Hi, we've got a rental firm that wants plate washers for small clinics and field labs running antibody tests. They'd take about 400 a year. It's a benchtop machine that empties and refills the wells of a 96-well plate, eight at a time. Their units get carried around, used by people who've had five minutes of training, and wiped down with disinfectant between hires. So whatever holds the plate or goes into the wells must come off without tools, and users must be kept out of the spray.

It has to take plates to ANSI/SLAS 1 to 4: 127.76 x 85.48 x 14.35 mm, wells 9 mm apart, 0.15 kg when filled. We may do a twelve-at-a-time version later, so let the plate also sit turned by 90 degrees. The wash recipes assume 35 kPa behind the liquid and 56 kPa of vacuum on the waste. There are two liquids, both salty buffers. Three plates, at five washes of 0.3 ml a well, should run before anyone refills or empties a bottle, and it should warn before one runs dry or the waste is full. Leave no more than 5 µl in a well, and never press on a plate with more than 5 N. If someone spills 0.1 litre on the work area, it mustn't reach the drives or anything electrical.

Bench space is 380 mm wide and 700 mm deep, bottles included. One person carries it, so 12 kg at most with empty bottles. Mains is 115 or 230 V through a standard C14 inlet, 70 W at most, and it must pass IEC 61010-1. I need the build cost under 900 euros, with no more than 15,000 euros of tooling up front.

## Design

**What the wells and the bench ask for**

Twelve columns at 9 mm need 99 mm of relative travel, plus room to reach a priming trough. Three plates at five washes use 3 x 5 x 96 x 0.3 ml = 0.43 l. The forces are small: a 0.15 kg plate and at most 5 N on it. The harder cases are salt water near the drives, and careless hands. I allow 40 N on the splash shield. At the middle of the shut shield that is 20 N at each pivot, but leaning on the front edge of the open one multiplies it, as the push has a lever of about 250 mm and the stop only about 63 mm. That puts 40 x 250 / 63 = 159 N on the stop and about 70 N on each pivot, or nearly all 140 N on one when the push is at a corner. Each pivot is made for 140 N.

**Move the plate, keep the liquid still**

A head that travels over a fixed plate would need a narrower bay. But it would carry the lift motor, rods and head, about 0.6 kg, and drag two liquid tubes and the motor lead through the whole stroke. I move the plate in x and let the head only rise and fall. Both motors then stand on the frame. The price is width: a 148 mm carrier and 137 mm of travel need 285 mm. The bay is 295 mm and the body 340 mm, inside the 380 mm allowed.

The bottles stand behind the body, where the bench has depth to spare.

**Drives behind a wall, with its slot above the spill line**

A drive under the plate would sit where spills go. Instead, one folded 3 mm aluminium bracket behind a stainless wall carries both axes. A tongue reaches the carrier through a slot whose lower edge is 11 mm above the deck. The deck's lip is 8 mm high, so the pan overflows before the slot floods.

The deck is a 1.5 mm stainless pan with sealed corners. A drain flush with its floor leads through a falling hose to a flat 0.2 l bottle at the rear.

**A tray that lifts off**

The carrier is milled 5 mm aluminium, anodised. Two crossed seats of 128.3 x 86 mm take the plate either way round with about 0.5 mm of play. It slides on four acetal glides, so its height comes from the deck alone. Two upright pins, 37 mm apart, only push it and keep it square. Each pin bears on a land 0.6 mm long, so the tray can be tipped up by its front knob without jamming.

Tray and plate weigh 0.38 kg. At a friction of 0.3 they drag with 1.1 N, and bush friction and acceleration bring the need to about 4 N. The motor holds 0.22 N m. Half of that at speed, on a pulley of 6.37 mm pitch radius, gives 17 N; near standstill the belt can pull with about 30 N. Twenty teeth of 2 mm make 40 mm a turn, or 0.1 mm a half step, which is fine for a well almost 7 mm across. An encoder would add cost and little else.

The slide runs in plain flanged polymer bushes on two 8 mm rods, with the belt midway between them.

**A head that gives way**

The eight suction needles must get close to the bottom, yet not press hard. The head therefore only rests on its nut. When the tips touch, the nut runs on for up to 2.5 mm and an optical switch sees the gap. The head weighs about 0.27 kg, so once it is at rest the plate feels 2.7 N, or 0.34 N a needle.

This works only if the head slides freely. The tips are 146 mm ahead of the rods and the bushings are 35 mm long. Plain bushes at a friction of 0.2 would give 2 x 0.2 x 146 / 35 = 1.7. Anything above 1 jams. So this axis has ball bushings, without seals.

The lead screw moves 4 mm a turn, 0.02 mm a step. Raising 30 N at 40 % efficiency takes 30 x 4 / (2π x 0.4) = 48 N mm, against about 110 N mm from the motor at full current. The head's own weight is a tenth of that load.

The arm is 19 x 6 mm aluminium. With 2.7 N at 130 mm from the slide it bends 2.7 x 130³ / (3 x 69,000 x 342) = 0.08 mm. A stud with two nuts tilts the bracket's upright web to level the needle row, 0.65 degrees a turn.

**Air pushes, vacuum pulls**

Peristaltic pumps would pulse, and salty buffer would sit in tubing that rollers wear out. Compressed air over the liquid gives steady flow, and the only moving parts that touch the buffer are valves. Two diaphragm pumps rated from -70 to +100 kPa cover both pressures, and a relief valve holds the supply bottles to 45 kPa. The waste bottle is vacuum-proof glass. A hydrophobic filter outside the rear panel protects the vacuum pump and shuts when wet.

The dispense needles end 12 mm above the suction tips. In a well 10.85 mm deep they stay 1.15 mm above the plate, so the suction tips can also move to the sides of a flat well.

Filled to the shoulder, a supply bottle gives π x 42.5² x 102 mm³ = 0.58 l before its probes warn. The waste reads full at 0.7 l.

**Keeping water and mains apart**

A steel partition puts pumps and valves on the left and mains on the right. The board shelf roofs most of the mains bay, and a hood covers inlet, selector and switch. An 80 VA toroid feeds a 24 V rail. Earth leads run to the wall and the board shelf.

Someone will lift the shield during a run. A potted reed switch therefore sits under the cover's right ledge, outside the deck's lip, and its magnet is on the shield, 4 mm away. The switch opens by a gap of 15 mm. It lies 173 mm ahead of the pivots and the shield's front edge 247 mm, so that edge has then risen (15 - 4) x 247 / 173 = 16 mm. A relay on the main board cuts the power to drives, pumps and valves; the liquid valves shut and the air is vented. Power comes back only at a key press once the shield is shut, so lifting it is also the emergency stop. The controller reads the switch too, and refuses a run if it hasn't opened since the last one, which shows up a stuck contact.

**What 400 a year and 15,000 euros allow**

An injection mould for a cover this size would take the tooling money several times over. Folded steel would add about a kilogram and leave seams at every step. The cover is therefore vacuum formed in 3 mm ABS over one tool, with 3 and 4 degrees of draft, then routed. Threads go into bonded blocks.

The shield's pivots load these blocks most. 140 N at 7.4 mm from the skin's inner face make 1,040 N mm. On the 3 mm root of an M4 thread that would be 1,040 / 2.7 = 385 MPa, and the pivot would bend. So its 6 mm shank sits 9.4 mm deep in the block: 1,040 / 21.2 = 49 MPa in the steel, and 140 / (6 x 9.4) + 6 x 140 x 12.1 / (6 x 9.4²) = 22 MPa on the ABS, which yields at about 40. The block is 30 mm wide. Half the moment on a strip of skin that wide, thinned to 2 mm by forming, gives 520 / (30 x 2² / 6) = 26 MPa; a 16 mm block would give 49.

Brackets, shelves and pans are laser cut and folded, which needs no tooling. Slides, manifold and carrier are milled, with the holes that must align made in one set-up. Screws and knobs are turned. The shield is 3 mm PETG, cut, hot bent and bonded. Acrylic would craze under alcohol; PETG stands alcohol wipes better but scratches sooner, and must be tried with the firm's disinfectants before release. So must the cover's ABS, which can craze where it is stressed, and the arm's bare aluminium. Motors, pumps, valves, rods, bushings, bottles and connectors are bought.

**Tubes, assembly and repair**

Only two head tubes and one switch lead flex with the machine, in wide loops. Tubes to the caps hang in loops, so the caps lift out while connected.

The base is fitted first with mains parts, pumps, valves and board. The drives are built aside on their bracket and lowered in. Needles are levelled before the slot behind the wall is filled with silicone. The cover comes off with four screws from below, and display, keypad and shield switch then unplug. The manifold comes off with two thumbscrews and its push-on tubes.

**Check against the brief**

- Eight wells at a time, all columns, plate either way round: met. The columns lie at 32.5 to 131.5 mm of carrier travel, which reaches 136 mm, and the crossed seats fit the plate. The twelve-way head itself is not designed.
- Tray and head off without tools: met, as the tray lifts off its pins and two thumbscrews free the manifold. The manifold's end plugs need a screwdriver.
- 35 and 56 kPa: within the pumps' ratings; flow and volume to be tested.
- Three plates a filling: met, 0.58 l supply and 0.7 l waste against 0.43 l. Level warnings: met by probes in all three bottles, ending 11 mm above the supply strainers and 29 mm under the waste's inlet tube.
- 5 µl residue: not shown. The tips now stop 0.5 mm up, where a flat film holds π x 3.4² x 0.5 = 18 µl. The stroke must end within 0.13 mm of the bottom, then be tested.
- 5 N on a plate: 2.7 N at rest; the touch-down at speed is to be tested. The screw must also stop within the 2.5 mm float, 0.1 s at 25 mm/s.
- 0.1 l spill: missed, as a splash can pass the wall's slot. The drain bottle holds the spill; sealing to be tested.
- Bench space: met, 340 wide and 605 deep with bottles, against 380 and 700.
- Mass: met, about 9.6 kg by estimate, against 12 kg.
- Carrying: open, as the bottles stand loose. They need a rack or a case, which isn't in the model yet.
- Five minutes of training: to be tried with new users.
- Mains: both voltages and C14 met; 70 W and IEC 61010-1 to be tested.
- Spray: met for the user. The shut shield reaches at least 8 mm past the bay's front and sides, and lifting it cuts drives, pumps and valves; the gap at which its switch opens is to be tested.
- 900 euros and the tooling limit: not costed; both need suppliers' prices before release. The formed cover, folded sheet, open-loop steppers and plain carrier bushes serve them.

The wall can't stay as it is, and holds up the release. Its slot and window are open to spray, with a guard behind the window only. The slot needs flexible lips that the tongue parts, which the model doesn't have. Their material and thickness have to be worked out for the 1 mm that the tongue leaves free on either face of the wall, and their drag measured: with the carrier's 4 N it must stay well under the motor's 17 N. Both openings are then to be splashed in the spill test.

Nothing senses a full drain bottle, so a later spill could back up onto the deck. It must get a level probe.

Trade-offs I accept: pushing the carrier sideways by its knob can jam the plain bushes. The pumps sit under the valve shelf, which must come out first, and lifting out the drives means cutting the silicone.

design.py (build123d, millimetres) builds the pieces and their assembly, and ends with product, the parts list, where each made piece names the folder of its shop programs. Its other words: bodies: what moves as one, the first standing still; joins: how the copies of a body hold; joints: a tree, each at 0 in the pose drawn; holds_by: the pair that keeps a setting, or hand, or load; lifts_off: kept on by its weight, or free to be pulled out; stops: copies that meet at the end of a range; couples: gears, screws, belts and cables; cables: drawn only; order: each copy with the way it comes from, and how far; show: about six seconds of the product at work; comes_out: pulls right out; in_place: wound, tied or threaded where it sits; yearly: how many are made in a year; spec: the ratings, loads, sizes and flows of such a product; drives: what moves each axis; tools: tool points with their payload; unit: two parts of one bought reducer or screw. Part 1 of 5:

FILE: design.py
"""Benchtop washer for 96-well plates: a carrier that runs along x under an eight-channel head that rises and falls."""

import functools
import math

from build123d import *


def sin(degrees):
    return math.sin(math.radians(degrees))


def cos(degrees):
    return math.cos(math.radians(degrees))


def tan(degrees):
    return math.tan(math.radians(degrees))


UP, DOWN, LEFT, RIGHT, FRONT, BACK = (0, 0, 1), (0, 0, -1), (-1, 0, 0), (1, 0, 0), (0, -1, 0), (0, 1, 0)
ON_BASE = (Align.CENTER, Align.CENTER, Align.MIN)
UNDER_TOP = (Align.CENTER, Align.CENTER, Align.MAX)
SIDES = (-1, 1)

# Threads and holes
PITCH = {2.5: 0.45, 3: 0.5, 4: 0.7, 5: 0.8, 6: 1.0}
CLEAR = {2.5: 2.9, 3: 3.4, 4: 4.5, 5: 5.5}
CLINCH_HOLE = {3: 4.2, 4: 5.4}
SINK_M3, SINK_SOCKET_M3 = 5.6, 6.7  # heads of ISO 7046 and ISO 10642
DOWEL, DOWEL_TIGHT, DOWEL_FREE, DOWEL_SET = (3, 8), 2.98, 3.1, 4  # ISO 2338 m6: its holes where it is pressed in and where a hand takes the piece off; half of it stands out
DOWEL_SLOT = (4, 3.03)  # for the second dowel of a pair between two metal pieces: it sets the angle and leaves their distance free
LEAD_IN, DOWEL_LEAD_IN = 0.5, 0.3

# Cover: plinth with side ledges, shoulder, and the pod that carries the panel
WIDTH, DEPTH, HEIGHT = 340, 390, 190
SKIN = 3
SIDE_DRAFT, END_DRAFT = 4, 3
CORNER_R, EDGE_R = 7, 5
SKIRT_Z, PLINTH_Z, LEDGE_Z, SHOULDER_Z = 5, 77, 114, 154
RAMP_Y = (-6, 39)
SHOULDER_HALF, FACE_Y = 147, -5
POD_HALF, POD_Y, CREST_Y, SLOPE = 129, (23, 175), 120, 20
BAY_HALF, BAY_Y, BAY_R, BAY_STRIP = 147.5, (-176, -5.5), 5, 19
FACE_WINDOW_HALF, FACE_WINDOW_Z, FACE_WINDOW_LENGTH, FACE_WINDOW_LEAN = 124, 148, 80, 25  # behind the wall
REAR_NOTCH_HALF, REAR_NOTCH_Z = 150, 102

# Panel: x as in the product, y up the slope from its crest
PANEL = Plane((0, CREST_Y, HEIGHT), x_dir=RIGHT, z_dir=(0, -sin(SLOPE), cos(SLOPE)))
OVERLAY, OVERLAY_AT, OVERLAY_R, FILM, RECESS = (246, 92), (0, -49), 6, 0.5, 0.8
LENS, DISPLAY_AT, DISPLAY_WINDOW, WINDOW_R = (113, 42), (-48, -38), (96, 16), 2
DISPLAY_BOARD, DISPLAY_HOLES, DISPLAY_POST = (118, 36), (113, 31), (7, 10)  # 24 x 2 character module
KEYPAD, KEYPAD_AT, KEY_PITCH = (70, 63), (72, -48), (13.2, 13.6)
TAIL_SLOT, TAIL_AT = (24, 6), (72, -62)  # for the keypad's tail

# Shield
PIVOT_Y, PIVOT_Z, PIVOT_D, PIVOT_HOLE = 63, 143, 6, 6.4
SHIELD_T, SHIELD_LEAN, CHEEK_X, HOOD_R = 3, 5, 152.2, 4
HOOD_Z, HOOD_Y, KNEE_Y, SHIELD_FOOT_Y = 158, -3, -171, -184.5
PIVOT_SHOULDER, PIVOT_THREAD, PIVOT_HEAD = 20, 8, (9, 2)
PIVOT_SEAT_X = 135.4  # deep in the block, so that the shank takes the bending and not the thread
PIVOT_BLOCK = (10, 30, (-14, 6))  # glued inside the shoulder; the last pair is its foot and top, from the pivot's axis
SHIELD_SWITCH, SHIELD_SWITCH_AT = (6, 25, 6), (155.5, -110)  # glued under the right ledge, outside the deck's lip
SHIELD_MAGNET, SHIELD_MAGNET_Z = (25, 6, 4), 81.7  # on the inside of the right cheek
PIVOT_SLOT, PLUG_SLOT = (1.2, 1), (1.2, 1.2)

# Base pan and rear panel
BASE_Z, STEEL, STEEL_R = 7, 1.5, 1.5
FLOOR_Z = BASE_Z + STEEL
BASE_HALF, BASE_FRONT, REAR_Y, REAR_HALF, REAR_Z, BASE_LIP = 165, -188, 186, 156, 106, 13
BASE_LIP_HALF = 130
FEET = [(s * 124, y) for s in SIDES for y in (-168, 162)]
COVER_SCREW_X, COVER_SCREW_Y, COVER_BLOCK = 158, 148, (6, 20, 18)
COVER_SCREWS = [(s * COVER_SCREW_X, t * COVER_SCREW_Y) for s in SIDES for t in SIDES]

# Plate, to ANSI/SLAS 1 to 4
PLATE, WELL_PITCH, ROWS, COLUMNS = (127.76, 85.48, 14.35), 9, 8, 12
PLATE_X, PLATE_Y = 71.5, -96.5

# Deck, trough and wall
HEAD_X = -10.5
DECK_Z, DECK_HALF, DECK_Y, DECK_LIP, DECK_R = 65, 151, (-184.5, -1.5), 9.5, 3
DECK_RELIEF, DECK_SEAM = DECK_R + 2 * STEEL, 0.2  # at the corners, and between the lips that meet there
DECK_POST = DECK_Z - STEEL - FLOOR_Z
DECK_POSTS = [(s * 138, y) for y in (-150, -26) for s in SIDES]
DECK_SCREWS = DECK_POSTS[:2]  # at the back, the wall holds the deck down on its posts
TROUGH_Y, TROUGH, TROUGH_R, TROUGH_SLOT, TROUGH_DEPTH, TROUGH_SCREW = -95, (22, 137, 9), 3, (12, 112), 6.5, 62.5
WALL_Y, WALL, WALL_R = -7.5, (260, 88), 6
WALL_SLOT, WALL_SLOT_Z = (195, 7), 79.5
ARM_WINDOW, ARM_WINDOW_Z = 29, (102, 147)
WALL_SCREW_X, WALL_SCREW_Z, WALL_SPACER = 116, 79, 30
GROMMET_X, GROMMET_Z, GROMMET_HOLE = -94, (105, 126), 9.5

# Drain of the deck: a pipe flush with its floor, and a hose that falls all the way to a bottle behind the instrument
OVERFLOW_AT, OVERFLOW, OVERFLOW_TURN = (-140, -174), (8, 1), 30  # outside and wall; its outlet is turned so far from the deck's post
OVERFLOW_LEGS, OVERFLOW_BEND, OVERFLOW_R = (12, 16), 88, 16
DRAIN_BORE, DRAIN_HOSE, DRAIN_CLAMP, DRAIN_LANE, DRAIN_CLIP_AT = 6, 9, (9.8, 11, 5), -147, (-8, 32.5)  # the clip's y, and the hose's height there
DRAIN_PORT_AT, DRAIN_THREAD, DRAIN_FLANGE = (-140, 28), (12, 9), (16, 3)
DRAIN_BOTTLE, DRAIN_BOTTLE_WALL, DRAIN_INLET, DRAIN_BOTTLE_AT = (100, 100, 28), 1.2, (28, 21), (-95, 360)  # the inlet: how far off its middle, and how high

# Drive bracket
WEB_Y, WEB, WEB_R = WALL_Y + STEEL + WALL_SPACER, 3, 4
WEB_BACK = WEB_Y + WEB
WEB_X, WING_Z, TOWER_HALF, ARM_GAP, ARM_GAP_Z = (-130, 155), (86, 94), 44, 12, 100
BRACKET_FOOT_Y, BRACKET_SCREWS = -0.5, [(x, 8) for x in (-112, HEAD_X, 140)]
STAY_AT, STAY_LENGTH = (36, 72), 20  # two nuts on this stud set the web's lean, and so level the row of needles: 0.65 deg a turn
GUARD_HALF, GUARD_Z, GUARD_SCREW_X, GUARD_SCREW_Z = 30, (88, 145), 20, 125

# Carrier and its block
CARRIER_TRAVEL = (-1, 136)
CARRIER_GAP, CARRIER_LIFT = 1, 15
CARRIER_Z, CARRIER_T, CARRIER_W, CARRIER_Y = DECK_Z + CARRIER_GAP, 5, 148, (-174.5, -9.5)  # the front ends just clear of the cover's rim
CARRIER_TOP = CARRIER_Z + CARRIER_T
NEST, NEST_DEPTH, SIGHT_HOLE = (128.3, 86), 2.5, 5  # seat of an ANSI/SLAS 1 plate, either way round
NEST_RELIEF, NEST_RELIEF_IN = 6, 1.5  # clears plate corners of any radius
NEST_LEAD_IN, NEST_LEAD_ANGLE, NEST_LEAD_R = 1, 30, 0.3
NEST_MARK, NEST_MARK_IN = (9, 1, 0.3), 4.5  # a groove across the corner of well A1 in the crosswise seat
KNOB_Y, KNOB, KNOB_NECK = -169.5, (9.5, 4), (6, 6)
GLIDE_SEAT = 2.5
GLIDE, GLIDES = (8, GLIDE_SEAT + CARRIER_GAP), [(s * 60, y - PLATE_Y) for y in (-168, -20) for s in SIDES]
BLOCK, BLOCK_R, DRIVE_PIN_X, DRIVE_PIN_Y = (57, 15, 12), 4, 18.5, -15.5
BLOCK_Y, BLOCK_SCREW_X, BLOCK_DOWEL_X = CARRIER_Y[1] - BLOCK[1] / 2, 10, 25.5
TONGUE_Z, TONGUE_T, PRONG, FORK_Y, RISER_Y, TOE_Y, TOE_DROP = 77, 3, 6, -5, (-11.5, -8.5), -19, 5
TONGUE_HALF = DRIVE_PIN_X + PRONG / 2
PRONG_PLAY, PRONG_FLOAT, NOTCH_R = 0.8, 1.2, 2  # the carrier lies on the deck alone and floats on the pins
PIN_NOSE, PIN_LAND, PIN_NECK, PIN_FLANKS = (1.6, 1.2), 0.6, (2.2, 1.4), (0.8, 0.4)  # a drive pin from its tip down: across and long, or long only
RISER_CHAMFER = 1  # room for the block when the carrier is tipped up by its knob

# Carrier drive
ROD_D, ROD_Y, ROD_Z = 8, 11, (27, 57)
BELT_Z = sum(ROD_Z) / 2
SLIDE_LENGTH, SLIDE_Y, SLIDE_Z, SLIDE_STEP, BUSH_FLANGE = 54, (0, 20), (19, TONGUE_Z), (10, 65), (15, 1)
CLAMP_SCREW_X, CLAMP_SCREW_Y, TONGUE_DOWEL_X, TONGUE_DOWEL_Y = 11, 3, 17.5, 5
ROD_BLOCK, ROD_SEAT, BELT_WAY = (12, 22, 44), 9, (14, 18)
ROD_BLOCK_X = [PLATE_X - travel + s * (SLIDE_LENGTH / 2 + BUSH_FLANGE[1] + ROD_BLOCK[0] / 2) for s, travel in zip(SIDES, reversed(CARRIER_TRAVEL))]
ROD_LENGTH = ROD_BLOCK_X[1] - ROD_BLOCK_X[0] - ROD_BLOCK[0] + 2 * ROD_SEAT
PULLEY_X, IDLER_X, PULLEY_TEETH, BELT_PITCH, PULLEY_R, BELT = 132, -118, 20, 2, 6.1, (6, 0.65)  # GT2; the belt's width and the thickness of its back
CHANNEL_Y, CHANNEL_Z = 15.5, (BELT_Z - 9, BELT_Z + PULLEY_R + BELT[1])
CLAMP, CLAMP_GROOVE, CLAMP_TEETH, TOOTH_GAP = (39, 14.5, 4.5), (7, 0.55), 19, (1.2, 0.8)
MOTOR, MOTOR_LENGTH, MOTOR_HOLES, MOTOR_PILOT = 42.3, 34, 31, 22  # NEMA 17
SENSOR_HOLES, SENSOR_EAR = 19, 3
CARRIER_SENSOR = (PLATE_X + TONGUE_HALF - 1, TONGUE_Z + TONGUE_T / 2)

# Head
ARM_Z, ARM_W, ARM_T, ARM_R = 136, 19, 6, 3
MANIFOLD = (ARM_W, 98, 28)
MANIFOLD_Z = ARM_Z - MANIFOLD[2]
ARM_FRONT = PLATE_Y - MANIFOLD[1] / 2
THUMBSCREW_Y, THUMBSCREW_HEAD, THUMBSCREW_LENGTH, THUMBSCREW_HOLE = (-24, 28), (10, 6.5), 11, (5, 7)  # the hole takes a knurled insert M4
MANIFOLD_DOWEL_Y = (-38, 18)  # off centre, so that the manifold goes on one way only
GALLERY_D, SUCTION_GALLERY, DISPENSE_GALLERY = 5, (1.4, 15), (-2.8, 5.5)  # x, z in the manifold
SUCTION_PORT_Y, DISPENSE_PORT_Y, PORT_THREAD, FITTING_THREAD = 6, 3, 7, 4
NEEDLE_X, SUCTION_HOLE, DISPENSE_HOLE = 1.4, 1.35, 0.95  # the needles are set in epoxy on a height gauge
SUCTION_NEEDLE, DISPENSE_NEEDLE = (1.3, 0.2, 30.5), (0.9, 0.15, 9.5)  # outside, wall, length
SUCTION_TIP, DISPENSE_TIP = 18, 6  # the dispense tips stay above the plate, so that the suction tips reach a well's middle and both its sides
NEEDLE_Y = [(k - (ROWS - 1) / 2) * WELL_PITCH for k in range(ROWS)]
PLUG_HEAD, PLUG_THREAD, PLUG_RELIEF, PLUG_ROOT, PLUG_TAP, PLUG_SEAL = (9.5, 2.5), 14, (0.7, 2.2), 4.6, 15.5, (8.4, 0.8)  # all but the head

# Head drive
LIFT_TRAVEL, FLOAT, LEAD = (-3, 32), 2.5, 4  # Tr8x4
LIFT_Y, LIFT_ROD_X, LIFT_ROD_D = 50, 20, 6
LIFT_FOOT_Z, LIFT_FOOT, LIFT_FOOT_SCREW_X = 50, (56, 2 * (LIFT_Y - WEB_BACK), 10), 23
LIFT_SLIDE_H, LIFT_SLIDE_Y, LIFT_WING, LIFT_LIP_BORE = 36, 17, 8.5, 8
ARM_SCREW_Y, ARM_DOWELS = 12, [(s * 6, -s * 13) for s in SIDES]
ARM_DOWEL_SLOT, ARM_DOWEL_HOLE = ARM_DOWELS  # in the slide: the rear one in a slot, the front one in a reamed hole
LIFT_SLIDE_Z = ARM_Z - LIFT_SLIDE_H
EAR_Z, EAR_Y = ARM_Z - LIFT_TRAVEL[0], LIFT_Y + 8
COLLAR, COLLAR_TOP = (LIFT_ROD_D, 12, 8), LIFT_SLIDE_Z - LIFT_TRAVEL[1]  # DIN 705
FLAG_T, VANE_H, NUT_FLANGE, NUT_BORE, FLOAT_PIN_X, FLOAT_PIN = 1, 11, (22, 3.5), 10.2, 8, (4, 16)
FLOAT_POCKET, FLOAT_HOLE = (23.5, 7.5, LIFT_SLIDE_H - FLOAT_PIN[1] + FLOAT), 4.2
LIFT_SENSOR_X, LIFT_SENSOR_Z = 28, LIFT_SLIDE_Z + 9
LIFT_SLIDE_HALF = [(ARM_W / 2, -LIFT_SLIDE_Y, 2), (ARM_W / 2, -LIFT_WING, 5.5), (LIFT_ROD_X + LIFT_WING, -LIFT_WING, 8), (LIFT_ROD_X + LIFT_WING, LIFT_WING, 8),
                   (13, LIFT_WING, 5.5), (13, LIFT_SLIDE_Y, 1)]
LIFT_SLIDE_OUTLINE = LIFT_SLIDE_HALF + [(-x, y, r) for x, y, r in reversed(LIFT_SLIDE_HALF)]

# Pumps, valves and ports
PUMP_X, PUMP_Y, PUMP_MOUNT, PUMP_FEET = -101, (56, 99), 10, [(x, s * 12) for x in (-8, 44) for s in SIDES]  # vacuum, pressure
PUMP_PORT, PUMP_INLET, PUMP_OUTLET, MOUNT_STUD, MOUNT_TAP = 46, -8, 8, 6, 4.5
PUMP_PORT_Z = FLOOR_Z + PUMP_MOUNT + PUMP_PORT
VALVE_PORT, VALVE_HOLES, VALVE_H = 8, 14, 48
BARB, LIQUID_BORE, AIR_BORE, HOSE_CLAMP = 8, 3.2, 2.4, (6, 7, 4)  # a barb's length, and the bores of the tubes
VALVE_POST, VALVE_POST_AT = 70, (-132, 78)  # the shelf lies 9 over the pumps
VALVE_SHELF_Z, VALVE_SHELF_X, VALVE_SHELF_Y, SHELF_FLANGE = FLOOR_Z + VALVE_POST, (-144, -28), 40, 20
TRAY_LIP, TRAY_CORNER = 8, (-42, 115)
VALVE_X, VALVE_Y, Y_PIECE_Y, Y_NECK = (-132, -106, -80), 130, 72, (8, 7)  # wash, rinse, suction
LIQUID_Z, AIR_Z, VACUUM_Z, AIR_LANE, VACUUM_LANE = VALVE_SHELF_Z + STEEL + VALVE_PORT, VALVE_SHELF_Z - VALVE_PORT, 20, 155, 140
RELIEF_X, CHECK_X, VENT_X, CHECK_VALVE, INTAKE_X = -113, -82, -45, (11, 12), -134
GAUGE_X, GAUGE_FILTER, GAUGE_FILTER_Z, GAUGE_TEE_Z = -30, (11, 12), 64, 100
PORTS = [(x, LIQUID_Z) for x in VALVE_X] + [(12, AIR_Z), (-84, VACUUM_Z), (-140, 52), (GAUGE_X, 28)]  # wash, rinse, waste, air, vacuum, exhaust, gauge
PORT_REACH = (18, 10, 14)  # inner barb, elbow's axis, outer barb
VALVE_SHELF_SCREWS = [(x, VALVE_SHELF_Z - 12) for x in (-119, -52)]
FILTER, FILTER_STAND = (22, 24), 16
FILTER_AT = (VALVE_SHELF_SCREWS[1][0], REAR_Y + FILTER_STAND, VALVE_SHELF_SCREWS[1][1])  # outside, where it is seen and changed; when wet it shuts the line
TEES = [(*FILTER_AT[:2], GAUGE_TEE_Z), (-12, AIR_LANE, AIR_Z)]  # to the transducers; the first lies between the waste bottle and the filter
GAUGE_FILTER_AT = (GAUGE_X, REAR_Y + PORT_REACH[1], GAUGE_FILTER_Z)

# Partition between the wet side and the mains
PARTITION_X, PARTITION_Y, PARTITION_FLANGE = 22, (33, REAR_Y - STEEL), 16
PARTITION_SCREW_X, PARTITION_SCREW_Y, PARTITION_SCREW_Z = PARTITION_X + 9, (55, 165), 72

# Electrics
BOARD_AT, BOARD, BOARD_EDGE, BOARD_STANDOFF = (5, 82), (135, 96, 1.6), 5, 10
BOARD_POST, BOARD_POST_AT = 75, (62, 84)
BOARD_SHELF_Z, BOARD_SHELF_X, BOARD_SHELF_Y = FLOOR_Z + BOARD_POST, (2, 143), 79
BOARD_Z = BOARD_SHELF_Z + BOARD_STANDOFF
BOARD_HOLES = [(x, y) for x in (BOARD_EDGE, BOARD[0] - BOARD_EDGE) for y in (BOARD_EDGE, BOARD[1] - BOARD_EDGE)]
BOARD_SHELF_SCREWS = [(x, BOARD_SHELF_Z + 13) for x in (32, 113)]
SOCKETS = {"lift home": (18, 7), "float": (31, 7), "lift motor": (47, 7), "carrier home": (63, 7), "carrier motor": (80, 7), "shield": (98, 7), "transformer": (117, 8),
           "vacuum pump": (23, 25), "pressure pump": (23, 34), "suction valve": (23, 43), "rinse valve": (23, 52), "wash valve": (23, 61), "vent valve": (23, 70),
           "levels": (24, 89), "display": (58, 89), "keypad": (96, 89)}
TRANSDUCERS = {"vacuum": (8, 20), "pressure": (8, AIR_LANE - BOARD_AT[1])}
TRANSFORMER_AT, TRANSFORMER, TRANSFORMER_PAD, PAD_SET = (112, 106), (85, 40), (32, 60, 2), 1.7  # the pads as sold and as squeezed
TRANSFORMER_Z, TRANSFORMER_SPACER, DISH_T = FLOOR_Z + PAD_SET, (5.2, 10, 40), 1.2  # the bolt is tightened on the spacer, not on the winding
DISH_DEPTH = TRANSFORMER[1] + 2 * PAD_SET - TRANSFORMER_SPACER[2]
INLET_AT, INLET_HOLE, INLET_SCREW, INLET_SOCKET = (57, 56), (31.5, 27.5), 20, 5  # IEC 60320 C14, facing the niche between two bottles
SWITCH_AT, SWITCH_HOLE = (140, 66), (13, 19.4)  # in the corner, where a hand reaches it from the side
SELECTOR_AT, SELECTOR_HOLE, SELECTOR_SCREW = (96, 62), (14, 9), 14
DRIP_HOOD_X, DRIP_HOOD_Z, DRIP_HOOD_REACH, DRIP_HOOD_FALL = (24, 145), (89.5, 101.5), 16, 15
SOCKET_AT, EARTH_AT, WALL_BOND_AT, SHELF_STUD_AT = (-14, 55), (78, 166), (84, 56), (48, 100)
EARTH_STUDS = [(*EARTH_AT, FRONT), (*WALL_BOND_AT, FRONT), (SHELF_STUD_AT[0], 46, BACK)]  # in the floor, for the inlet, the wall and the board shelf, and the way their terminals point
LEAD_CLIP_Z, LEAD_CLIP_STAND, BOND_WASHER = 50, 6, (3.2, 6, 0.4)
MAINS_D, LOOM_Y, LOOM_Z, LOOM_TIE_X, TIE_STRAP = 2, 139, 66, (80, 112, 127), (1, 2.5)  # the live and neutral leads run tied together
TAB, RECEPTACLE = (4.8, 0.8, 6), (6.5, 3.6, 14)
PERFORATION, PERFORATIONS, PERFORATION_PITCH = 2, (6, 16), 4  # in the floor under the mains, to IEC 61010-1 9.3.2

# Bottles: wash, rinse, waste
BOTTLE_AT, WASTE_AT = [(-94, 256), (4, 256)], (105, 256)
CAP_Z, CAP_H, CAP_TURN = 203, 43, (50, 0)
WASTE_CAP_Z, WASTE_CAP_H, WASTE_TURN = 215, 31, -15
CAP_TOP, LINER_T, LINER_SET, LINER_GRIP = 4, 2, 1.6, 0.3  # the liner as cut and as squeezed
SUPPLY_NECK, SUPPLY_MOUTH, WASTE_NECK, WASTE_MOUTH = 53, 47, 45, 30  # 53B and GL45
AIR_PORT, LIQUID_PORT, PROBES = 0, 1, (2, 3)
SUPPLY_PORTS, WASTE_PORTS = [(13, a) for a in (225, 315, 45, 135)], [(8.5, 160), (8.5, 340), (10.5, 40), (10.5, 100)]  # in that order: radius, and degrees round the cap
CAP_FITTING_SEAL, CAP_FITTING_HEAD, CAP_FITTING_THREAD, CAP_TUBE_OUT = 0.5, 2, 9.5, 10
TUBE_D = 6
TUBE_WALL = (TUBE_D - LIQUID_BORE) / 2
DIP_TUBE, INLET_TUBE, DIP_TOP = (TUBE_D, TUBE_WALL, 175), (TUBE_D, TUBE_WALL, 70), CAP_FITTING_THREAD + 0.5  # outside, wall, length
PROBE_OUT, PROBE_SHANK, PROBE_COLLAR, PROBE_TAP = 6, (4.5, CAP_TOP + LINER_SET), (7, 9), 6.5  # all but the stud
LONG_PROBE, SHORT_PROBE, PROBE_TOP = 165, 100, 9  # the waste bottle reads full at 0.7 l, 29 under the inlet's end and below its shoulder
PROBE_SLEEVE, PROBE_BARE = 0.3, 8  # the waste's probes are sleeved down to their tips, so that neither foam nor a drop bridges them


def at(x, y, z, way=UP, x_dir=None):
    """The place of a copy whose own z points that way."""
    return Location(Plane((x, y, z), x_dir=x_dir or (BACK if way in (LEFT, RIGHT) else RIGHT), z_dir=way))


def on_panel(x, y, height=0.0, way=UP):
    return Location(PANEL) * at(x, y, height, way)


def outline(corners):
    """A polygon of (x, y, corner radius)."""
    with BuildSketch() as sketch:
        Polygon(*[c[:2] for c in corners], align=None)
        for x, y, radius in corners:
            if radius:
                fillet(sketch.vertices().sort_by_distance((x, y, 0))[0], radius)
    return sketch.sketch


def frame_of(x0, x1, y0, y1, radius=0):
    return [(x0, y0, radius), (x1, y0, radius), (x1, y1, radius), (x0, y1, radius)]


def around(centre, size, radius):
    return frame_of(centre[0] - size[0] / 2, centre[0] + size[0] / 2, centre[1] - size[1] / 2, centre[1] + size[1] / 2, radius)


def bent(points, thickness, radius):
    """The section of a bent sheet, from its middle line and the radius inside the bends."""
    with BuildSketch() as sketch:
        with BuildLine():
            FilletPolyline(*points, radius=radius + thickness / 2)
        trace(line_width=thickness)
    return sketch.sketch


def turned(profile):
    """A body of revolution about z from (radius, z)."""
    with BuildPart() as part:
        with BuildSketch(Plane.XZ):
            Polygon(*profile, align=None)
        revolve(axis=Axis.Z)
    return part.part


def ring(bore, outside, length):
    return turned([(bore / 2, 0), (outside / 2, 0), (outside / 2, length), (bore / 2, length)])


def reamed(d, depth, lead_in):
    """The room of a blind seat below z = 0, with its lead-in; the drill goes 0.5 deeper than the reamer."""
    r, core = d / 2, round(d - 0.2, 1) / 2
    return turned([(0, 0), (r + lead_in, 0), (r, -lead_in), (r, -depth), (core, -depth), (core, -depth - 0.5), (0, -depth - 0.5)])


def led_in(d, depth, lead_in):
    """The room of a plain hole below z = 0, with its lead-in."""
    return turned([(0, 0), (d / 2 + lead_in, 0), (d / 2, -lead_in), (d / 2, -depth), (0, -depth)])


def dowel_slot(first, second):
    """The slot at the second of two dowels; it points at the first."""
    with BuildSketch() as sketch:
        with Locations(second):
            SlotOverall(*DOWEL_SLOT, rotation=math.degrees(math.atan2(second[1] - first[1], second[0] - first[0])))
    return sketch.sketch


def grid(pitch_x, pitch_y):
    return [(s * pitch_x / 2, t * pitch_y / 2) for s in SIDES for t in SIDES]


# ---------------------------------------------------------------- cover and panel


def tier(side_view, half, half_at):
    """One step of the cover: its side view, between drafted sides that are half from the middle at that height."""
    low, high = half + (half_at + 20) * tan(SIDE_DRAFT), half - (HEIGHT + 20 - half_at) * tan(SIDE_DRAFT)
    with BuildPart() as part:
        with BuildSketch(Plane.YZ):
            Polygon(*side_view, align=None)
        extrude(amount=WIDTH, both=True)
        with BuildSketch(Plane.XZ):
            Polygon((-low, -20), (low, -20), (high, HEIGHT + 20), (-high, HEIGHT + 20), align=None)
        extrude(amount=DEPTH, both=True, mode=Mode.INTERSECT)
    return part.part


@functools.cache
def cover_body(inset, bottom):
    """The cover as a solid, so far inside its outer skin."""
    def front(z):
        return -DEPTH / 2 + inset + (z - SKIRT_Z) * tan(END_DRAFT)

    def face(z):
        return FACE_Y + inset + (z - PLINTH_Z) * tan(END_DRAFT)

    def near(edges, y):
        return [e for e in edges.filter_by(Axis.X) if abs(e.center().Y - y) < 3 and e.center().Z > PLINTH_Z - 5]

    ramp = [y + inset * tan(20) for y in RAMP_Y]
    with BuildPart() as plinth:
        add(tier([(front(bottom), bottom), (DEPTH, bottom), (DEPTH, LEDGE_Z - inset), (ramp[1], LEDGE_Z - inset), (ramp[0], PLINTH_Z - inset),
                  (front(PLINTH_Z - inset), PLINTH_Z - inset)], WIDTH / 2 - inset, SKIRT_Z))
        fillet(near(plinth.edges(), RAMP_Y[1]), 2 * EDGE_R - inset)
        fillet(near(plinth.edges(), RAMP_Y[0]), SKIN + inset)
        fillet([e for e in plinth.edges() if e.center().Y < BAY_Y[0] and abs(e.tangent_at(0.5).Z) > 0.9], CORNER_R - inset)
        fillet([e for e in plinth.edges() if e.center().Z > PLINTH_Z - inset - 1 and e.center().Y < DEPTH - 1
                and (abs(e.center().X) > BAY_HALF or e.center().Y < BAY_Y[0])], EDGE_R + 0.5 - inset)
    with BuildPart() as shoulder:
        add(tier([(face(40), 40), (DEPTH, 40), (DEPTH, SHOULDER_Z - inset), (face(SHOULDER_Z - inset), SHOULDER_Z - inset)], SHOULDER_HALF - inset, SHOULDER_Z))
        fillet([e for e in shoulder.edges() if e.center().Y < POD_Y[0] and abs(e.tangent_at(0.5).Z) > 0.9], CORNER_R - inset)
        fillet([e for e in shoulder.edges() if e.center().Z > SHOULDER_Z - inset - 1 and e.center().Y < DEPTH - 1], EDGE_R + 0.5 - inset)
    with BuildPart() as pod:
        y0, y1, top = POD_Y[0] + inset, POD_Y[1] - inset, HEIGHT - inset
        brow = HEIGHT - (CREST_Y - y0) * tan(SLOPE) - inset / cos(SLOPE)
        add(tier([(y0 - (brow - LEDGE_Z) * tan(END_DRAFT), LEDGE_Z), (y1 + (top - LEDGE_Z) * tan(END_DRAFT), LEDGE_Z), (y1, top),
                  (CREST_Y + inset * tan(SLOPE / 2), top), (y0, brow)], POD_HALF - inset, HEIGHT))
        fillet(near(pod.edges(), CREST_Y), 2 * EDGE_R - inset)
        fillet([e for e in pod.edges() if abs(e.tangent_at(0.5).Z) > 0.9], CORNER_R - inset)
        fillet([e for e in pod.edges() if e.bounding_box().min.Z > LEDGE_Z + 1 and e not in near(pod.edges(), CREST_Y)], EDGE_R - 0.5 - inset)
    with BuildPart() as body:
        add([plinth.part, shoulder.part])
        split(bisect_by=Plane((0, DEPTH / 2 - inset, SKIRT_Z), z_dir=(0, -1, -tan(END_DRAFT))), keep=Keep.TOP)
        fillet([e for e in body.faces().sort_by(Axis.Y)[-1].edges() if e.center().Z > bottom + 1], EDGE_R - 0.5 - inset)
        add(pod.part)
    return body.part


BAY = frame_of(-BAY_HALF, BAY_HALF, BAY_Y[0], BAY_Y[1] - BAY_STRIP, BAY_R)
BAY_BACK = Plane((0, BAY_Y[1], PLINTH_Z), x_dir=RIGHT, z_dir=PANEL.z_dir)  # the bay's last strip is cut leaning away from the face
BAY_BACK_OUTLINE = frame_of(-BAY_HALF, BAY_HALF, -BAY_STRIP - 3 * BAY_R, 0, BAY_R)
OVERLAY_SEAT = around(OVERLAY_AT, (OVERLAY[0] + 1, OVERLAY[1] + 1), OVERLAY_R + 0.5)
FACE_WINDOW = Plane((0, FACE_Y + (FACE_WINDOW_Z - PLINTH_Z) * tan(END_DRAFT), FACE_WINDOW_Z), x_dir=RIGHT, z_dir=(0, -cos(FACE_WINDOW_LEAN), sin(FACE_WINDOW_LEAN)))


def make_cover():
    with BuildPart() as cover:
        add(cover_body(0, SKIRT_Z))
        add(cover_body(SKIN, 0), mode=Mode.SUBTRACT)
        with BuildSketch(Plane.XY.offset(PLINTH_Z - 2 * SKIN)):
            add(outline(BAY))
        extrude(amount=4 * SKIN, mode=Mode.SUBTRACT)
        with BuildSketch(BAY_BACK.offset(-2 * SKIN)):
            add(outline(BAY_BACK_OUTLINE))
        extrude(amount=7 * SKIN, mode=Mode.SUBTRACT)
        with BuildSketch(FACE_WINDOW.offset(5)):
            add(outline(frame_of(-FACE_WINDOW_HALF, FACE_WINDOW_HALF, -FACE_WINDOW_LENGTH, 0, BAY_R)))
        extrude(amount=-45, mode=Mode.SUBTRACT)
        with BuildSketch(Plane.XZ.offset(-DEPTH / 2 - 1)):
            add(outline(frame_of(-REAR_NOTCH_HALF, REAR_NOTCH_HALF, -10, REAR_NOTCH_Z, BAY_R)))
        extrude(amount=12, mode=Mode.SUBTRACT)
        with BuildSketch(PANEL):
            add(outline(OVERLAY_SEAT))
        extrude(amount=-RECESS, mode=Mode.SUBTRACT)
        with BuildSketch(PANEL):
            with Locations(DISPLAY_AT):
                RectangleRounded(*DISPLAY_WINDOW, WINDOW_R)
            with Locations(TAIL_AT):
                RectangleRounded(*TAIL_SLOT, WINDOW_R)
        extrude(amount=-2 * SKIN, mode=Mode.SUBTRACT)
        with Locations(at(0, PIVOT_Y, PIVOT_Z, RIGHT)):
            Cylinder(PIVOT_HOLE / 2, WIDTH, mode=Mode.SUBTRACT)
    return cover.part


def inside_plinth(z):
    return WIDTH / 2 - SKIN - (z - SKIRT_Z) * tan(SIDE_DRAFT)


def inside_shoulder(z):
    return SHOULDER_HALF - SKIN + (SHOULDER_Z - z) * tan(SIDE_DRAFT)


COVER_BLOCK_SECTION = [(-COVER_BLOCK[0], 0, 0), (inside_plinth(FLOOR_Z) - COVER_SCREW_X, 0, 0),
                       (inside_plinth(FLOOR_Z + COVER_BLOCK[2]) - COVER_SCREW_X, COVER_BLOCK[2], 0), (-COVER_BLOCK[0], COVER_BLOCK[2], 0)]
INSERT_HOLE = (5, 12)


def make_cover_block():
    with BuildPart() as block:
        with BuildSketch(Plane.XZ):
            add(outline(COVER_BLOCK_SECTION))
        extrude(amount=COVER_BLOCK[1] / 2, both=True)
        Cylinder(INSERT_HOLE[0] / 2, INSERT_HOLE[1], align=ON_BASE, mode=Mode.SUBTRACT)
    return block.part


PIVOT_BLOCK_SECTION = [(-PIVOT_BLOCK[0] + 1, PIVOT_BLOCK[2][0], 0), *[(inside_shoulder(PIVOT_Z + z) - PIVOT_SEAT_X, z, 0) for z in PIVOT_BLOCK[2]],
                       (-PIVOT_BLOCK[0] + 1, PIVOT_BLOCK[2][1], 0)]


def make_pivot_block():
    with BuildPart() as block:
        with BuildSketch(Plane.XZ):
            add(outline(PIVOT_BLOCK_SECTION))
        extrude(amount=PIVOT_BLOCK[1] / 2, both=True)
        with Locations(at(0, 0, 0, RIGHT)):
            Cylinder(4 / 2, 2 * PIVOT_BLOCK[0], mode=Mode.SUBTRACT)
            Cylinder(PIVOT_D / 2, 2 * PIVOT_BLOCK[0], align=ON_BASE, mode=Mode.SUBTRACT)  # reamed to fit the shank
    return block.part


def make_display_post():
    with BuildPart() as post:
        Cylinder(DISPLAY_POST[0] / 2, DISPLAY_POST[1], align=ON_BASE)
        Hole(2.5 / 2)
    return post.part


OVERLAY_WINDOWS = [around((x - OVERLAY_AT[0], y - OVERLAY_AT[1]), (w + 0.4, h + 0.4), WINDOW_R) for (x, y), (w, h) in ((DISPLAY_AT, LENS), (KEYPAD_AT, KEYPAD))]


def make_overlay():
    with BuildPart() as overlay:
        with BuildSketch():
            RectangleRounded(*OVERLAY, OVERLAY_R)
            add([outline(window) for window in OVERLAY_WINDOWS], mode=Mode.SUBTRACT)
        extrude(amount=FILM)
    return overlay.part


def make_display_lens():
    with BuildPart() as lens:
        with BuildSketch():
            RectangleRounded(*LENS, WINDOW_R)
        extrude(amount=FILM)
    return lens.part


def make_keypad():
    with BuildPart() as keypad:
        with BuildSketch():
            RectangleRounded(*KEYPAD, WINDOW_R)
        extrude(amount=RECESS)
        with BuildSketch(Plane.XY.offset(RECESS)):
            with Locations((-KEY_PITCH[0] / 2, 0)), GridLocations(*KEY_PITCH, 3, 4):
                RectangleRounded(12, 6.5, 2.5)
            with Locations((1.5 * KEY_PITCH[0], 0)), GridLocations(*KEY_PITCH, 1, 4):
                RectangleRounded(13, 11.5, 2)
        extrude(amount=0.8)
        fillet(keypad.edges().group_by(Axis.Z)[-1], 0.6)
        with Locations((TAIL_AT[0] - KEYPAD_AT[0], TAIL_AT[1] - KEYPAD_AT[1], 0)):
            Box(21, 2.6, 12, align=UNDER_TOP)  # plug of the tail
    return keypad.part


def make_display():
    with BuildPart() as display:
        Box(*DISPLAY_BOARD, 1.6, align=UNDER_TOP)
        Box(103, 26, DISPLAY_POST[1] - 0.6, align=ON_BASE)
        with Locations((40, 0, -1.6)):
            Box(8, 22, 6, align=UNDER_TOP)  # header
        with GridLocations(*DISPLAY_HOLES, 2, 2):
            Hole(CLEAR[2.5] / 2)
    return display.part


# ---------------------------------------------------------------- shield


def inside_cheek(z):
    return CHEEK_X - SHIELD_T / 2 / cos(SHIELD_LEAN) - z * tan(SHIELD_LEAN)


def make_shield_hood():
    """About the middle of the pivots' axis."""
    top, foot = HOOD_Z - PIVOT_Z, PLINTH_Z + 0.6 - PIVOT_Z
    with BuildPart() as hood:
        with BuildSketch(Plane.YZ):
            add(bent([(HOOD_Y - PIVOT_Y, top - SHIELD_T / 2), (KNEE_Y + 1.3 - PIVOT_Y, top - SHIELD_T / 2), (SHIELD_FOOT_Y + 1.5 - PIVOT_Y, foot)], SHIELD_T, HOOD_R))
        extrude(amount=WIDTH / 2, both=True)
        with BuildSketch(Plane.XZ):
            Polygon(*[(s * inside_cheek(z), z) for s, z in ((-1, foot - 5), (1, foot - 5), (1, top + 5), (-1, top + 5))], align=None)
        extrude(amount=DEPTH, mode=Mode.INTERSECT)
    return hood.part


def make_shield_cheek():
    """Flat, about its pivot hole; it leans in with the cover's side."""
    foot = PLINTH_Z + SHIELD_T / 2 * sin(SHIELD_LEAN)
    corners = [(SHIELD_FOOT_Y, foot, 1), (RAMP_Y[0] - 2, foot, 3), (RAMP_Y[1] - 4, LEDGE_Z + 2, 10), (PIVOT_Y + 9, PIVOT_Z - 8, 8), (PIVOT_Y + 9, HOOD_Z, 6),
               (KNEE_Y, HOOD_Z, HOOD_R + SHIELD_T)]
    with BuildPart() as cheek:
        with BuildSketch():
            add(outline([(y - PIVOT_Y, (z - PIVOT_Z) / cos(SHIELD_LEAN), r) for y, z, r in corners]))
            Circle(PIVOT_HOLE / 2, mode=Mode.SUBTRACT)
        extrude(amount=SHIELD_T / 2, both=True)
    return cheek.part


def stud_profile(d, length, relief=1.4):
    """A thread below z = 0 with its chamfer, and a relief under the shoulder."""
    root = d / 2 - 0.7 * PITCH[d]
    return [(0, -length), (root, -length), (d / 2, -length + d / 2 - root), (d / 2, -relief), (root, -relief), (root, 0)]


def head_profile(d, z, height, edge=0.5):
    return [(d / 2, z), (d / 2, z + height - edge), (d / 2 - edge, z + height), (0, z + height)]


PIVOT_PROFILE = [*stud_profile(4, PIVOT_THREAD), (PIVOT_D / 2 - 0.3, 0), (PIVOT_D / 2, 0.3), (PIVOT_D / 2, PIVOT_SHOULDER), *head_profile(PIVOT_HEAD[0], PIVOT_SHOULDER, PIVOT_HEAD[1])]


def make_shield_pivot():
    with BuildPart() as pivot:
        add(turned(PIVOT_PROFILE))
        with Locations((0, 0, PIVOT_SHOULDER + PIVOT_HEAD[1])):
            Box(PIVOT_HEAD[0], *PIVOT_SLOT, align=UNDER_TOP, mode=Mode.SUBTRACT)
    return pivot.part


# ---------------------------------------------------------------- sheet metal


PUMP_SCREWS = [(PUMP_X + x, lane + y) for lane in PUMP_Y for x, y in PUMP_FEET]
VALVE_SCREWS = [(x + s * VALVE_HOLES / 2, VALVE_Y) for x in VALVE_X for s in SIDES]
PARTITION_SCREWS = [(PARTITION_SCREW_X, y) for y in PARTITION_SCREW_Y]


def make_base_pan():
    mid, set_back = STEEL / 2, STEEL_R + 2 * STEEL
    with BuildPart() as pan:
        with BuildSketch():
            add(outline(frame_of(-BASE_HALF, BASE_HALF, BASE_FRONT, REAR_Y, 5)))
            with GridLocations(2 * BASE_HALF, 0, 2, 1):
                RectangleRounded(2 * set_back, 2 * BASE_LIP_HALF + 6, 1, mode=Mode.SUBTRACT)  # bend reliefs
            with Locations((0, BASE_FRONT), (0, REAR_Y)):
                RectangleRounded(2 * REAR_HALF + 6, 2 * set_back, 1, mode=Mode.SUBTRACT)
        extrude(amount=STEEL)
        with BuildSketch(Plane.XZ):
            add(bent([(-BASE_HALF + mid, BASE_LIP), (-BASE_HALF + mid, mid), (BASE_HALF - mid, mid), (BASE_HALF - mid, BASE_LIP)], STEEL, STEEL_R))
        extrude(amount=BASE_LIP_HALF, both=True)
        with BuildSketch(Plane.YZ):
            add(bent([(BASE_FRONT + mid, BASE_LIP), (BASE_FRONT + mid, mid), (REAR_Y - mid, mid), (REAR_Y - mid, REAR_Z - BASE_Z)], STEEL, STEEL_R))
        extrude(amount=REAR_HALF, both=True)
        fillet(pan.edges().group_by(Axis.Z)[-1].filter_by(Axis.Y), 4)
        with BuildSketch():
            with Locations(*COVER_SCREWS, *BRACKET_SCREWS):
                Circle(CLEAR[4] / 2)
            with Locations(*DECK_POSTS, BOARD_POST_AT, VALVE_POST_AT, *PARTITION_SCREWS, *PUMP_SCREWS):
                Circle(CLEAR[3] / 2)
            with Locations(TRANSFORMER_AT):
                Circle(CLEAR[5] / 2)
            with Locations(*[stud[:2] for stud in EARTH_STUDS]):
                Circle(4 / 2)
            with Locations(*VALVE_SCREWS):
                Circle(8 / 2)  # for a driver to the valves' screws
            with Locations((PARTITION_X - 18, 120)), GridLocations(10, 0, 3, 1):
                SlotOverall(50, 4, rotation=90)  # air inlet of the wet side
            with Locations((PARTITION_X + 32, 120)), GridLocations(PERFORATION_PITCH, PERFORATION_PITCH, *PERFORATIONS):
                Circle(PERFORATION / 2)  # air inlet of the mains side
            with Locations((-50, 172), (-50, 142)), GridLocations(40, 0, 3, 1):
                SlotOverall(32, 4)  # drains of the wet side
        extrude(amount=STEEL, mode=Mode.SUBTRACT)
        with BuildSketch(Plane((0, REAR_Y, -BASE_Z), x_dir=RIGHT, z_dir=FRONT)):
            with Locations(*PORTS):
                Circle(8.2 / 2)
            with Locations(*VALVE_SHELF_SCREWS, *BOARD_SHELF_SCREWS, (PARTITION_SCREW_X, PARTITION_SCREW_Z), *[(SELECTOR_AT[0] + s * SELECTOR_SCREW, SELECTOR_AT[1]) for s in SIDES]):
                Circle(CLEAR[3] / 2)
            with Locations(*[(INLET_AT[0], INLET_AT[1] + s * INLET_SCREW) for s in SIDES]):
                Circle(CLINCH_HOLE[3] / 2)
            with Locations(INLET_AT):
                RectangleRounded(*INLET_HOLE, 2)
            with Locations(SWITCH_AT):
                RectangleRounded(*SWITCH_HOLE, 0.5)
            with Locations(SELECTOR_AT):
                RectangleRounded(*SELECTOR_HOLE, 1)
            with Locations(SOCKET_AT, DRAIN_PORT_AT):
                Circle(12.2 / 2)
            with Locations((-32, 91)), GridLocations(8, 0, 7, 1):
                SlotOverall(18, 4, rotation=90)  # air outlet, clear of drips from the ports
        extrude(amount=STEEL, mode=Mode.SUBTRACT)
    return pan.part


DECK_HOLES = DECK_SCREWS + [(HEAD_X, TROUGH_Y + s * TROUGH_SCREW) for s in SIDES]


def make_deck():
    """A shallow pan with a lip all round; z = 0 is its floor."""
    mid, lip, (y0, y1) = STEEL / 2, DECK_LIP - STEEL, DECK_Y
    wing = 2 * (STEEL + DECK_SEAM)
    with BuildPart() as deck:
        with BuildSketch(Plane.XZ.offset(DECK_RELIEF - y1)):
            add(bent([(-DECK_HALF + mid, lip), (-DECK_HALF + mid, -mid), (DECK_HALF - mid, -mid), (DECK_HALF - mid, lip)], STEEL, DECK_R))
        extrude(amount=y1 - y0 - 2 * DECK_RELIEF)
        with BuildSketch(Plane.YZ):
            add(bent([(y0 + mid, lip), (y0 + mid, -mid), (y1 - mid, -mid), (y1 - mid, lip)], STEEL, DECK_R))
        extrude(amount=DECK_HALF - DECK_RELIEF, both=True)
        with BuildSketch(Plane.XY.offset(lip)):  # above the bends the lips run on and meet in the corners
            with Locations(*[(s * (DECK_HALF - mid), (y0 + y1) / 2) for s in SIDES]):
                Rectangle(STEEL, y1 - y0 - wing)
            with Locations((0, y0 + mid), (0, y1 - mid)):
                Rectangle(2 * DECK_HALF - wing, STEEL)
        extrude(amount=DECK_R + 1 - lip)
        with BuildSketch():
            with Locations((HEAD_X, TROUGH_Y)):
                SlotOverall(TROUGH_SLOT[1], TROUGH_SLOT[0], rotation=90)
            with Locations(OVERFLOW_AT):
                Circle(OVERFLOW[0] / 2)
        extrude(amount=-STEEL, mode=Mode.SUBTRACT)
        with Locations(*DECK_HOLES):
            CounterSinkHole(CLEAR[3] / 2, SINK_M3 / 2, STEEL, 90)
    return deck.part


def make_corner_seal():
    """The sealant that fills a corner's relief and seam, about the corner of the deck's floor."""
    lip, wing = DECK_LIP - STEEL, STEEL + DECK_SEAM
    with BuildPart() as seal:
        with Locations((0, 0, -STEEL)):
            Box(DECK_RELIEF, DECK_RELIEF, DECK_LIP, align=Align.MIN)
        fillet([e for e in seal.edges().group_by(Axis.Z)[0] if min(e.center().X, e.center().Y) < 0.1], DECK_R + STEEL)
        with BuildSketch(Plane.XY.offset(lip)):
            with Locations((wing, 0)):
                Rectangle(DECK_RELIEF, STEEL, align=Align.MIN)
            with Locations((0, wing)):
                Rectangle(STEEL, DECK_RELIEF, align=Align.MIN)
        extrude(amount=DECK_R + 1 - lip, mode=Mode.SUBTRACT)
        split(bisect_by=Plane((DECK_RELIEF, DECK_RELIEF, 1), z_dir=(1, 1, 1)), keep=Keep.BOTTOM)
    return seal.part


def make_wall_seal():
    """The sealant that fills the slot between the wall and the deck's rear lip; about the middle of the wall's foot, at its back."""
    with BuildPart() as seal:
        with BuildSketch(Plane.YZ):
            with Locations((0, DECK_R)):
                Circle(DECK_R)
            Rectangle(DECK_R, DECK_R, align=Align.MIN, mode=Mode.INTERSECT)
            with Locations((0, DECK_R)):
                Rectangle(DECK_R, DECK_LIP - STEEL - DECK_R, align=Align.MIN)
        extrude(amount=WALL[0] / 2, both=True)
    return seal.part


def make_tube(d, wall, length):
    return ring(d - 2 * wall, d, length)


OVERFLOW_TANGENT, OVERFLOW_WAY = OVERFLOW_R * tan(OVERFLOW_BEND / 2), Vector(0, sin(OVERFLOW_BEND), -cos(OVERFLOW_BEND))
OVERFLOW_KNEE = Vector(DOWN) * (OVERFLOW_LEGS[0] + OVERFLOW_TANGENT)
OVERFLOW_END = OVERFLOW_KNEE + OVERFLOW_WAY * (OVERFLOW_TANGENT + OVERFLOW_LEGS[1])


def make_overflow_pipe():
    """Takes a spill off the deck at the corner farthest from the mains. Its mouth is z = 0; its outlet points to +y and falls a little."""
    d, wall = OVERFLOW
    with BuildPart() as pipe:
        with BuildLine():
            FilletPolyline((0, 0, 0), OVERFLOW_KNEE, OVERFLOW_END, radius=OVERFLOW_R)
        with BuildSketch():
            Circle(d / 2)
            Circle(d / 2 - wall, mode=Mode.SUBTRACT)
        sweep()
    return pipe.part

def make_wall():
    """Flat, about the middle of its foot."""
    with BuildPart() as wall:
        with BuildSketch():
            add(outline([(-WALL[0] / 2, 0, 1), (WALL[0] / 2, 0, 1), (WALL[0] / 2, WALL[1], WALL_R), (-WALL[0] / 2, WALL[1], WALL_R)]))
            with Locations((0, -DECK_Z)):
                add(outline(frame_of(HEAD_X - ARM_WINDOW / 2, HEAD_X + ARM_WINDOW / 2, *ARM_WINDOW_Z, 0.8)), mode=Mode.SUBTRACT)
                with Locations((0, WALL_SLOT_Z)):
                    SlotOverall(*WALL_SLOT, mode=Mode.SUBTRACT)
                with Locations(*[(GROMMET_X, z) for z in GROMMET_Z]):
                    Circle(GROMMET_HOLE / 2, mode=Mode.SUBTRACT)
                with Locations(*[(s * WALL_SCREW_X, WALL_SCREW_Z) for s in SIDES]):
                    Circle(CLEAR[3] / 2, mode=Mode.SUBTRACT)
        extrude(amount=STEEL)
    return wall.part


CARRIER_SENSOR_SCREWS = [(CARRIER_SENSOR[0], CARRIER_SENSOR[1] + s * SENSOR_HOLES / 2) for s in SIDES]
LIFT_SENSOR_SCREWS = [(HEAD_X + LIFT_SENSOR_X + s * SENSOR_HOLES / 2, LIFT_SENSOR_Z) for s in SIDES]
ROD_BLOCK_SCREWS = [(x, z) for x in ROD_BLOCK_X for z in ROD_Z]
CARRIER_MOTOR_SCREWS = [(PULLEY_X + x, BELT_Z + z) for x, z in grid(MOTOR_HOLES, MOTOR_HOLES)]
LIFT_FOOT_SCREWS = [(HEAD_X + s * LIFT_FOOT_SCREW_X, LIFT_FOOT_Z + LIFT_FOOT[2] / 2) for s in SIDES]
LIFT_RODS = [(HEAD_X + s * LIFT_ROD_X, LIFT_Y) for s in SIDES]
GUARD_SCREWS = [(HEAD_X + s * GUARD_SCREW_X, GUARD_SCREW_Z) for s in SIDES]


def make_drive_bracket():
    """The carrier's rods lie on its front, the head's on its back, under two ears."""
    mid, top = WEB / 2, EAR_Z + 2 * WEB
    with BuildPart() as bracket:
        with BuildSketch(Plane.YZ):
            add(bent([(BRACKET_FOOT_Y, FLOOR_Z + mid), (WEB_Y + mid, FLOOR_Z + mid), (WEB_Y + mid, EAR_Z + mid), (EAR_Y, EAR_Z + mid)], WEB, WEB_R))
        extrude(amount=WIDTH / 2, both=True)
        with BuildSketch(Plane.XZ):
            add(outline([(WEB_X[0], 0, 0), (WEB_X[1], 0, 0), (WEB_X[1], WING_Z[1], 4), (HEAD_X + TOWER_HALF, WING_Z[1], 4), (HEAD_X + TOWER_HALF, top, 0),
                         (HEAD_X + ARM_GAP, top, 0), (HEAD_X + ARM_GAP, ARM_GAP_Z, 3), (HEAD_X - ARM_GAP, ARM_GAP_Z, 3), (HEAD_X - ARM_GAP, top, 0),
                         (HEAD_X - TOWER_HALF, top, 0), (HEAD_X - TOWER_HALF, WING_Z[0], 4), (WEB_X[0], WING_Z[0], 4)]))
        extrude(amount=DEPTH / 2, both=True, mode=Mode.INTERSECT)
        with BuildSketch(Plane.XZ.offset(-WEB_BACK)):
            with Locations(*ROD_BLOCK_SCREWS, *LIFT_FOOT_SCREWS):
                Circle(CLEAR[4] / 2)
            with Locations(*CARRIER_MOTOR_SCREWS, *[(s * WALL_SCREW_X, WALL_SCREW_Z) for s in SIDES]):
                Circle(CLEAR[3] / 2)
            with Locations(*CARRIER_SENSOR_SCREWS, *LIFT_SENSOR_SCREWS, *GUARD_SCREWS):
                Circle(3 / 2)
            with Locations(STAY_AT):
                Circle(4 / 2)
            with Locations((PULLEY_X, BELT_Z)):
                Circle(MOTOR_PILOT / 2 + 0.15)
            with Locations((IDLER_X, BELT_Z)):
                SlotOverall(11, 5.3)  # the belt is tensioned here
        extrude(amount=WEB, mode=Mode.SUBTRACT)
        with Locations(*[(x, y, FLOOR_Z) for x, y in BRACKET_SCREWS]):
            Cylinder(CLINCH_HOLE[4] / 2, WEB, align=ON_BASE, mode=Mode.SUBTRACT)
        with Locations(*[(x, y, EAR_Z) for x, y in LIFT_RODS]):
            Cylinder(3.8 / 2, WEB, align=ON_BASE, mode=Mode.SUBTRACT)  # wide, so that the rods set themselves parallel
    return bracket.part


def make_guard():
    """A pan behind the arm's window, which keeps spray and fingers off the carrier's drive. x = 0 is its middle."""
    (z0, z1), mid, set_back = GUARD_Z, STEEL / 2, STEEL_R + 2 * STEEL
    side, front, back = GUARD_HALF - mid, WALL_Y + STEEL + 0.5, WEB_Y - mid
    with BuildPart() as guard:
        with BuildSketch(Plane.XY.offset(z1)):
            add(bent([(-side, front), (-side, back), (side, back), (side, front)], STEEL, STEEL_R))
        extrude(amount=z0 + set_back - z1)
        with BuildSketch(Plane.YZ):
            add(bent([(front, z0 + mid), (back, z0 + mid), (back, z1)], STEEL, STEEL_R))
        extrude(amount=GUARD_HALF - set_back, both=True)
        with BuildSketch(Plane.XZ.offset(-WEB_Y)):
            add(outline(frame_of(-ARM_GAP, ARM_GAP, ARM_GAP_Z, z1 + 10, 3)))
            with Locations(*[(s * GUARD_SCREW_X, GUARD_SCREW_Z) for s in SIDES]):
                Circle(CLEAR[3] / 2)
            with Locations((LIFT_SENSOR_X - SENSOR_HOLES / 2, LIFT_SENSOR_Z)):
                Circle(5 / 2)  # clears the tip of the home switch's screw
        extrude(amount=STEEL, mode=Mode.SUBTRACT)
    return guard.part


def shelf(span, front, way, floor_holes, flange_holes):
    """Screwed to the rear panel by a flange that points up (1) or down (-1); its underside is z = 0. front: the start of its middle line."""
    mid, back = STEEL / 2, REAR_Y - STEEL
    with BuildPart() as part:
        with BuildSketch(Plane.YZ.offset(span[0])):
            add(bent([*front, (back - mid, mid), (back - mid, mid + way * (SHELF_FLANGE - mid))], STEEL, STEEL_R))
        extrude(amount=span[1] - span[0])
        for x, y, d in floor_holes:
            with Locations((x, y, 0)):
                Cylinder(d / 2, STEEL, align=ON_BASE, mode=Mode.SUBTRACT)
        with Locations(*[at(x, back, z, FRONT) for x, z in flange_holes]):
            Cylinder(CLINCH_HOLE[3] / 2, STEEL, align=ON_BASE, mode=Mode.SUBTRACT)
    return part.part


VENT_SCREWS = [(VENT_X, AIR_LANE + s * VALVE_HOLES / 2) for s in SIDES]
BOARD_SCREWS = [(BOARD_AT[0] + x, BOARD_AT[1] + y) for x, y in BOARD_HOLES]


def make_valve_shelf():
    """Also a roof under all liquid joints: its lip keeps a leak from the drives, and it sheds it beside the pumps, over the drains."""
    mid = STEEL / 2
    with BuildPart() as part:
        add(shelf(VALVE_SHELF_X, [(VALVE_SHELF_Y + mid, TRAY_LIP), (VALVE_SHELF_Y + mid, mid)], -1, [(x, y, CLEAR[3]) for x, y in (*VALVE_SCREWS, *VENT_SCREWS, VALVE_POST_AT)],
                  [(x, z - VALVE_SHELF_Z) for x, z in VALVE_SHELF_SCREWS]))
        with BuildSketch():
            add(outline(frame_of(TRAY_CORNER[0], 0, 0, TRAY_CORNER[1], 5)))  # clears the head's drive
        extrude(amount=TRAY_LIP, mode=Mode.SUBTRACT)
    return part.part


def make_board_shelf():
    """Also the roof of the mains bay, with an earth stud of its own."""
    with BuildPart() as part:
        add(shelf(BOARD_SHELF_X, [(BOARD_SHELF_Y, STEEL / 2)], 1, [(*BOARD_POST_AT, CLEAR[3]), (*SHELF_STUD_AT, 4), *[(x, y, CLINCH_HOLE[3]) for x, y in BOARD_SCREWS]],
                  [(x, z - BOARD_SHELF_Z) for x, z in BOARD_SHELF_SCREWS]))
        fillet(part.edges().group_by(Axis.Y)[0].filter_by(Axis.Z), 3)
    return part.part


def make_partition():
    """Walls the mains off from the wet side, up to the board's shelf. Its front flange is the fork of the drive bracket's stay."""
    mid, set_back, top = STEEL / 2, STEEL_R + 2 * STEEL, BOARD_SHELF_Z - 0.5
    x, edge, (y0, y1) = PARTITION_X + mid, PARTITION_X + PARTITION_FLANGE, PARTITION_Y
    with BuildPart() as partition:
        with BuildSketch(Plane.XY.offset(top)):
            add(bent([(STAY_AT[0] + 10, y0 + mid), (x, y0 + mid), (x, y1 - mid), (edge, y1 - mid)], STEEL, STEEL_R))
        extrude(amount=FLOOR_Z + set_back - top)
        with BuildSketch(Plane.XZ.offset(set_back - y1)):
            add(bent([(x, top), (x, FLOOR_Z + mid), (edge, FLOOR_Z + mid)], STEEL, STEEL_R))
        extrude(amount=y1 - y0 - 2 * set_back)
        with BuildSketch(Plane.XZ.offset(-y0)):
            with Locations((STAY_AT[0], top)):
                SlotCenterToCenter(2 * (top - STAY_AT[1] + 0.5), CLEAR[4], rotation=90)
        extrude(amount=-STEEL, mode=Mode.SUBTRACT)
        with Locations(*[at(*place, FLOOR_Z) for place in PARTITION_SCREWS], at(PARTITION_SCREW_X, y1, PARTITION_SCREW_Z, FRONT)):
            Cylinder(CLINCH_HOLE[3] / 2, STEEL, align=ON_BASE, mode=Mode.SUBTRACT)
    return partition.part


def make_drip_hood():
    """Over the inlet, the selector and the switch; y = 0 is the rear panel."""
    mid, (z0, z1) = STEEL / 2, DRIP_HOOD_Z
    with BuildPart() as hood:
        with BuildSketch(Plane.YZ.offset(DRIP_HOOD_X[0])):
            add(bent([(mid, z1), (mid, z0), (mid + DRIP_HOOD_REACH * cos(DRIP_HOOD_FALL), z0 - DRIP_HOOD_REACH * sin(DRIP_HOOD_FALL))], STEEL, STEEL_R))
        extrude(amount=DRIP_HOOD_X[1] - DRIP_HOOD_X[0])
        fillet([e for e in hood.edges() if e.center().Y > DRIP_HOOD_REACH - 2 and abs(e.length - STEEL) < 0.01], 4)
        with Locations(*[at(x, 0, z, BACK) for x, z in BOARD_SHELF_SCREWS]):
            Cylinder(CLEAR[3] / 2, STEEL, align=ON_BASE, mode=Mode.SUBTRACT)
    return hood.part
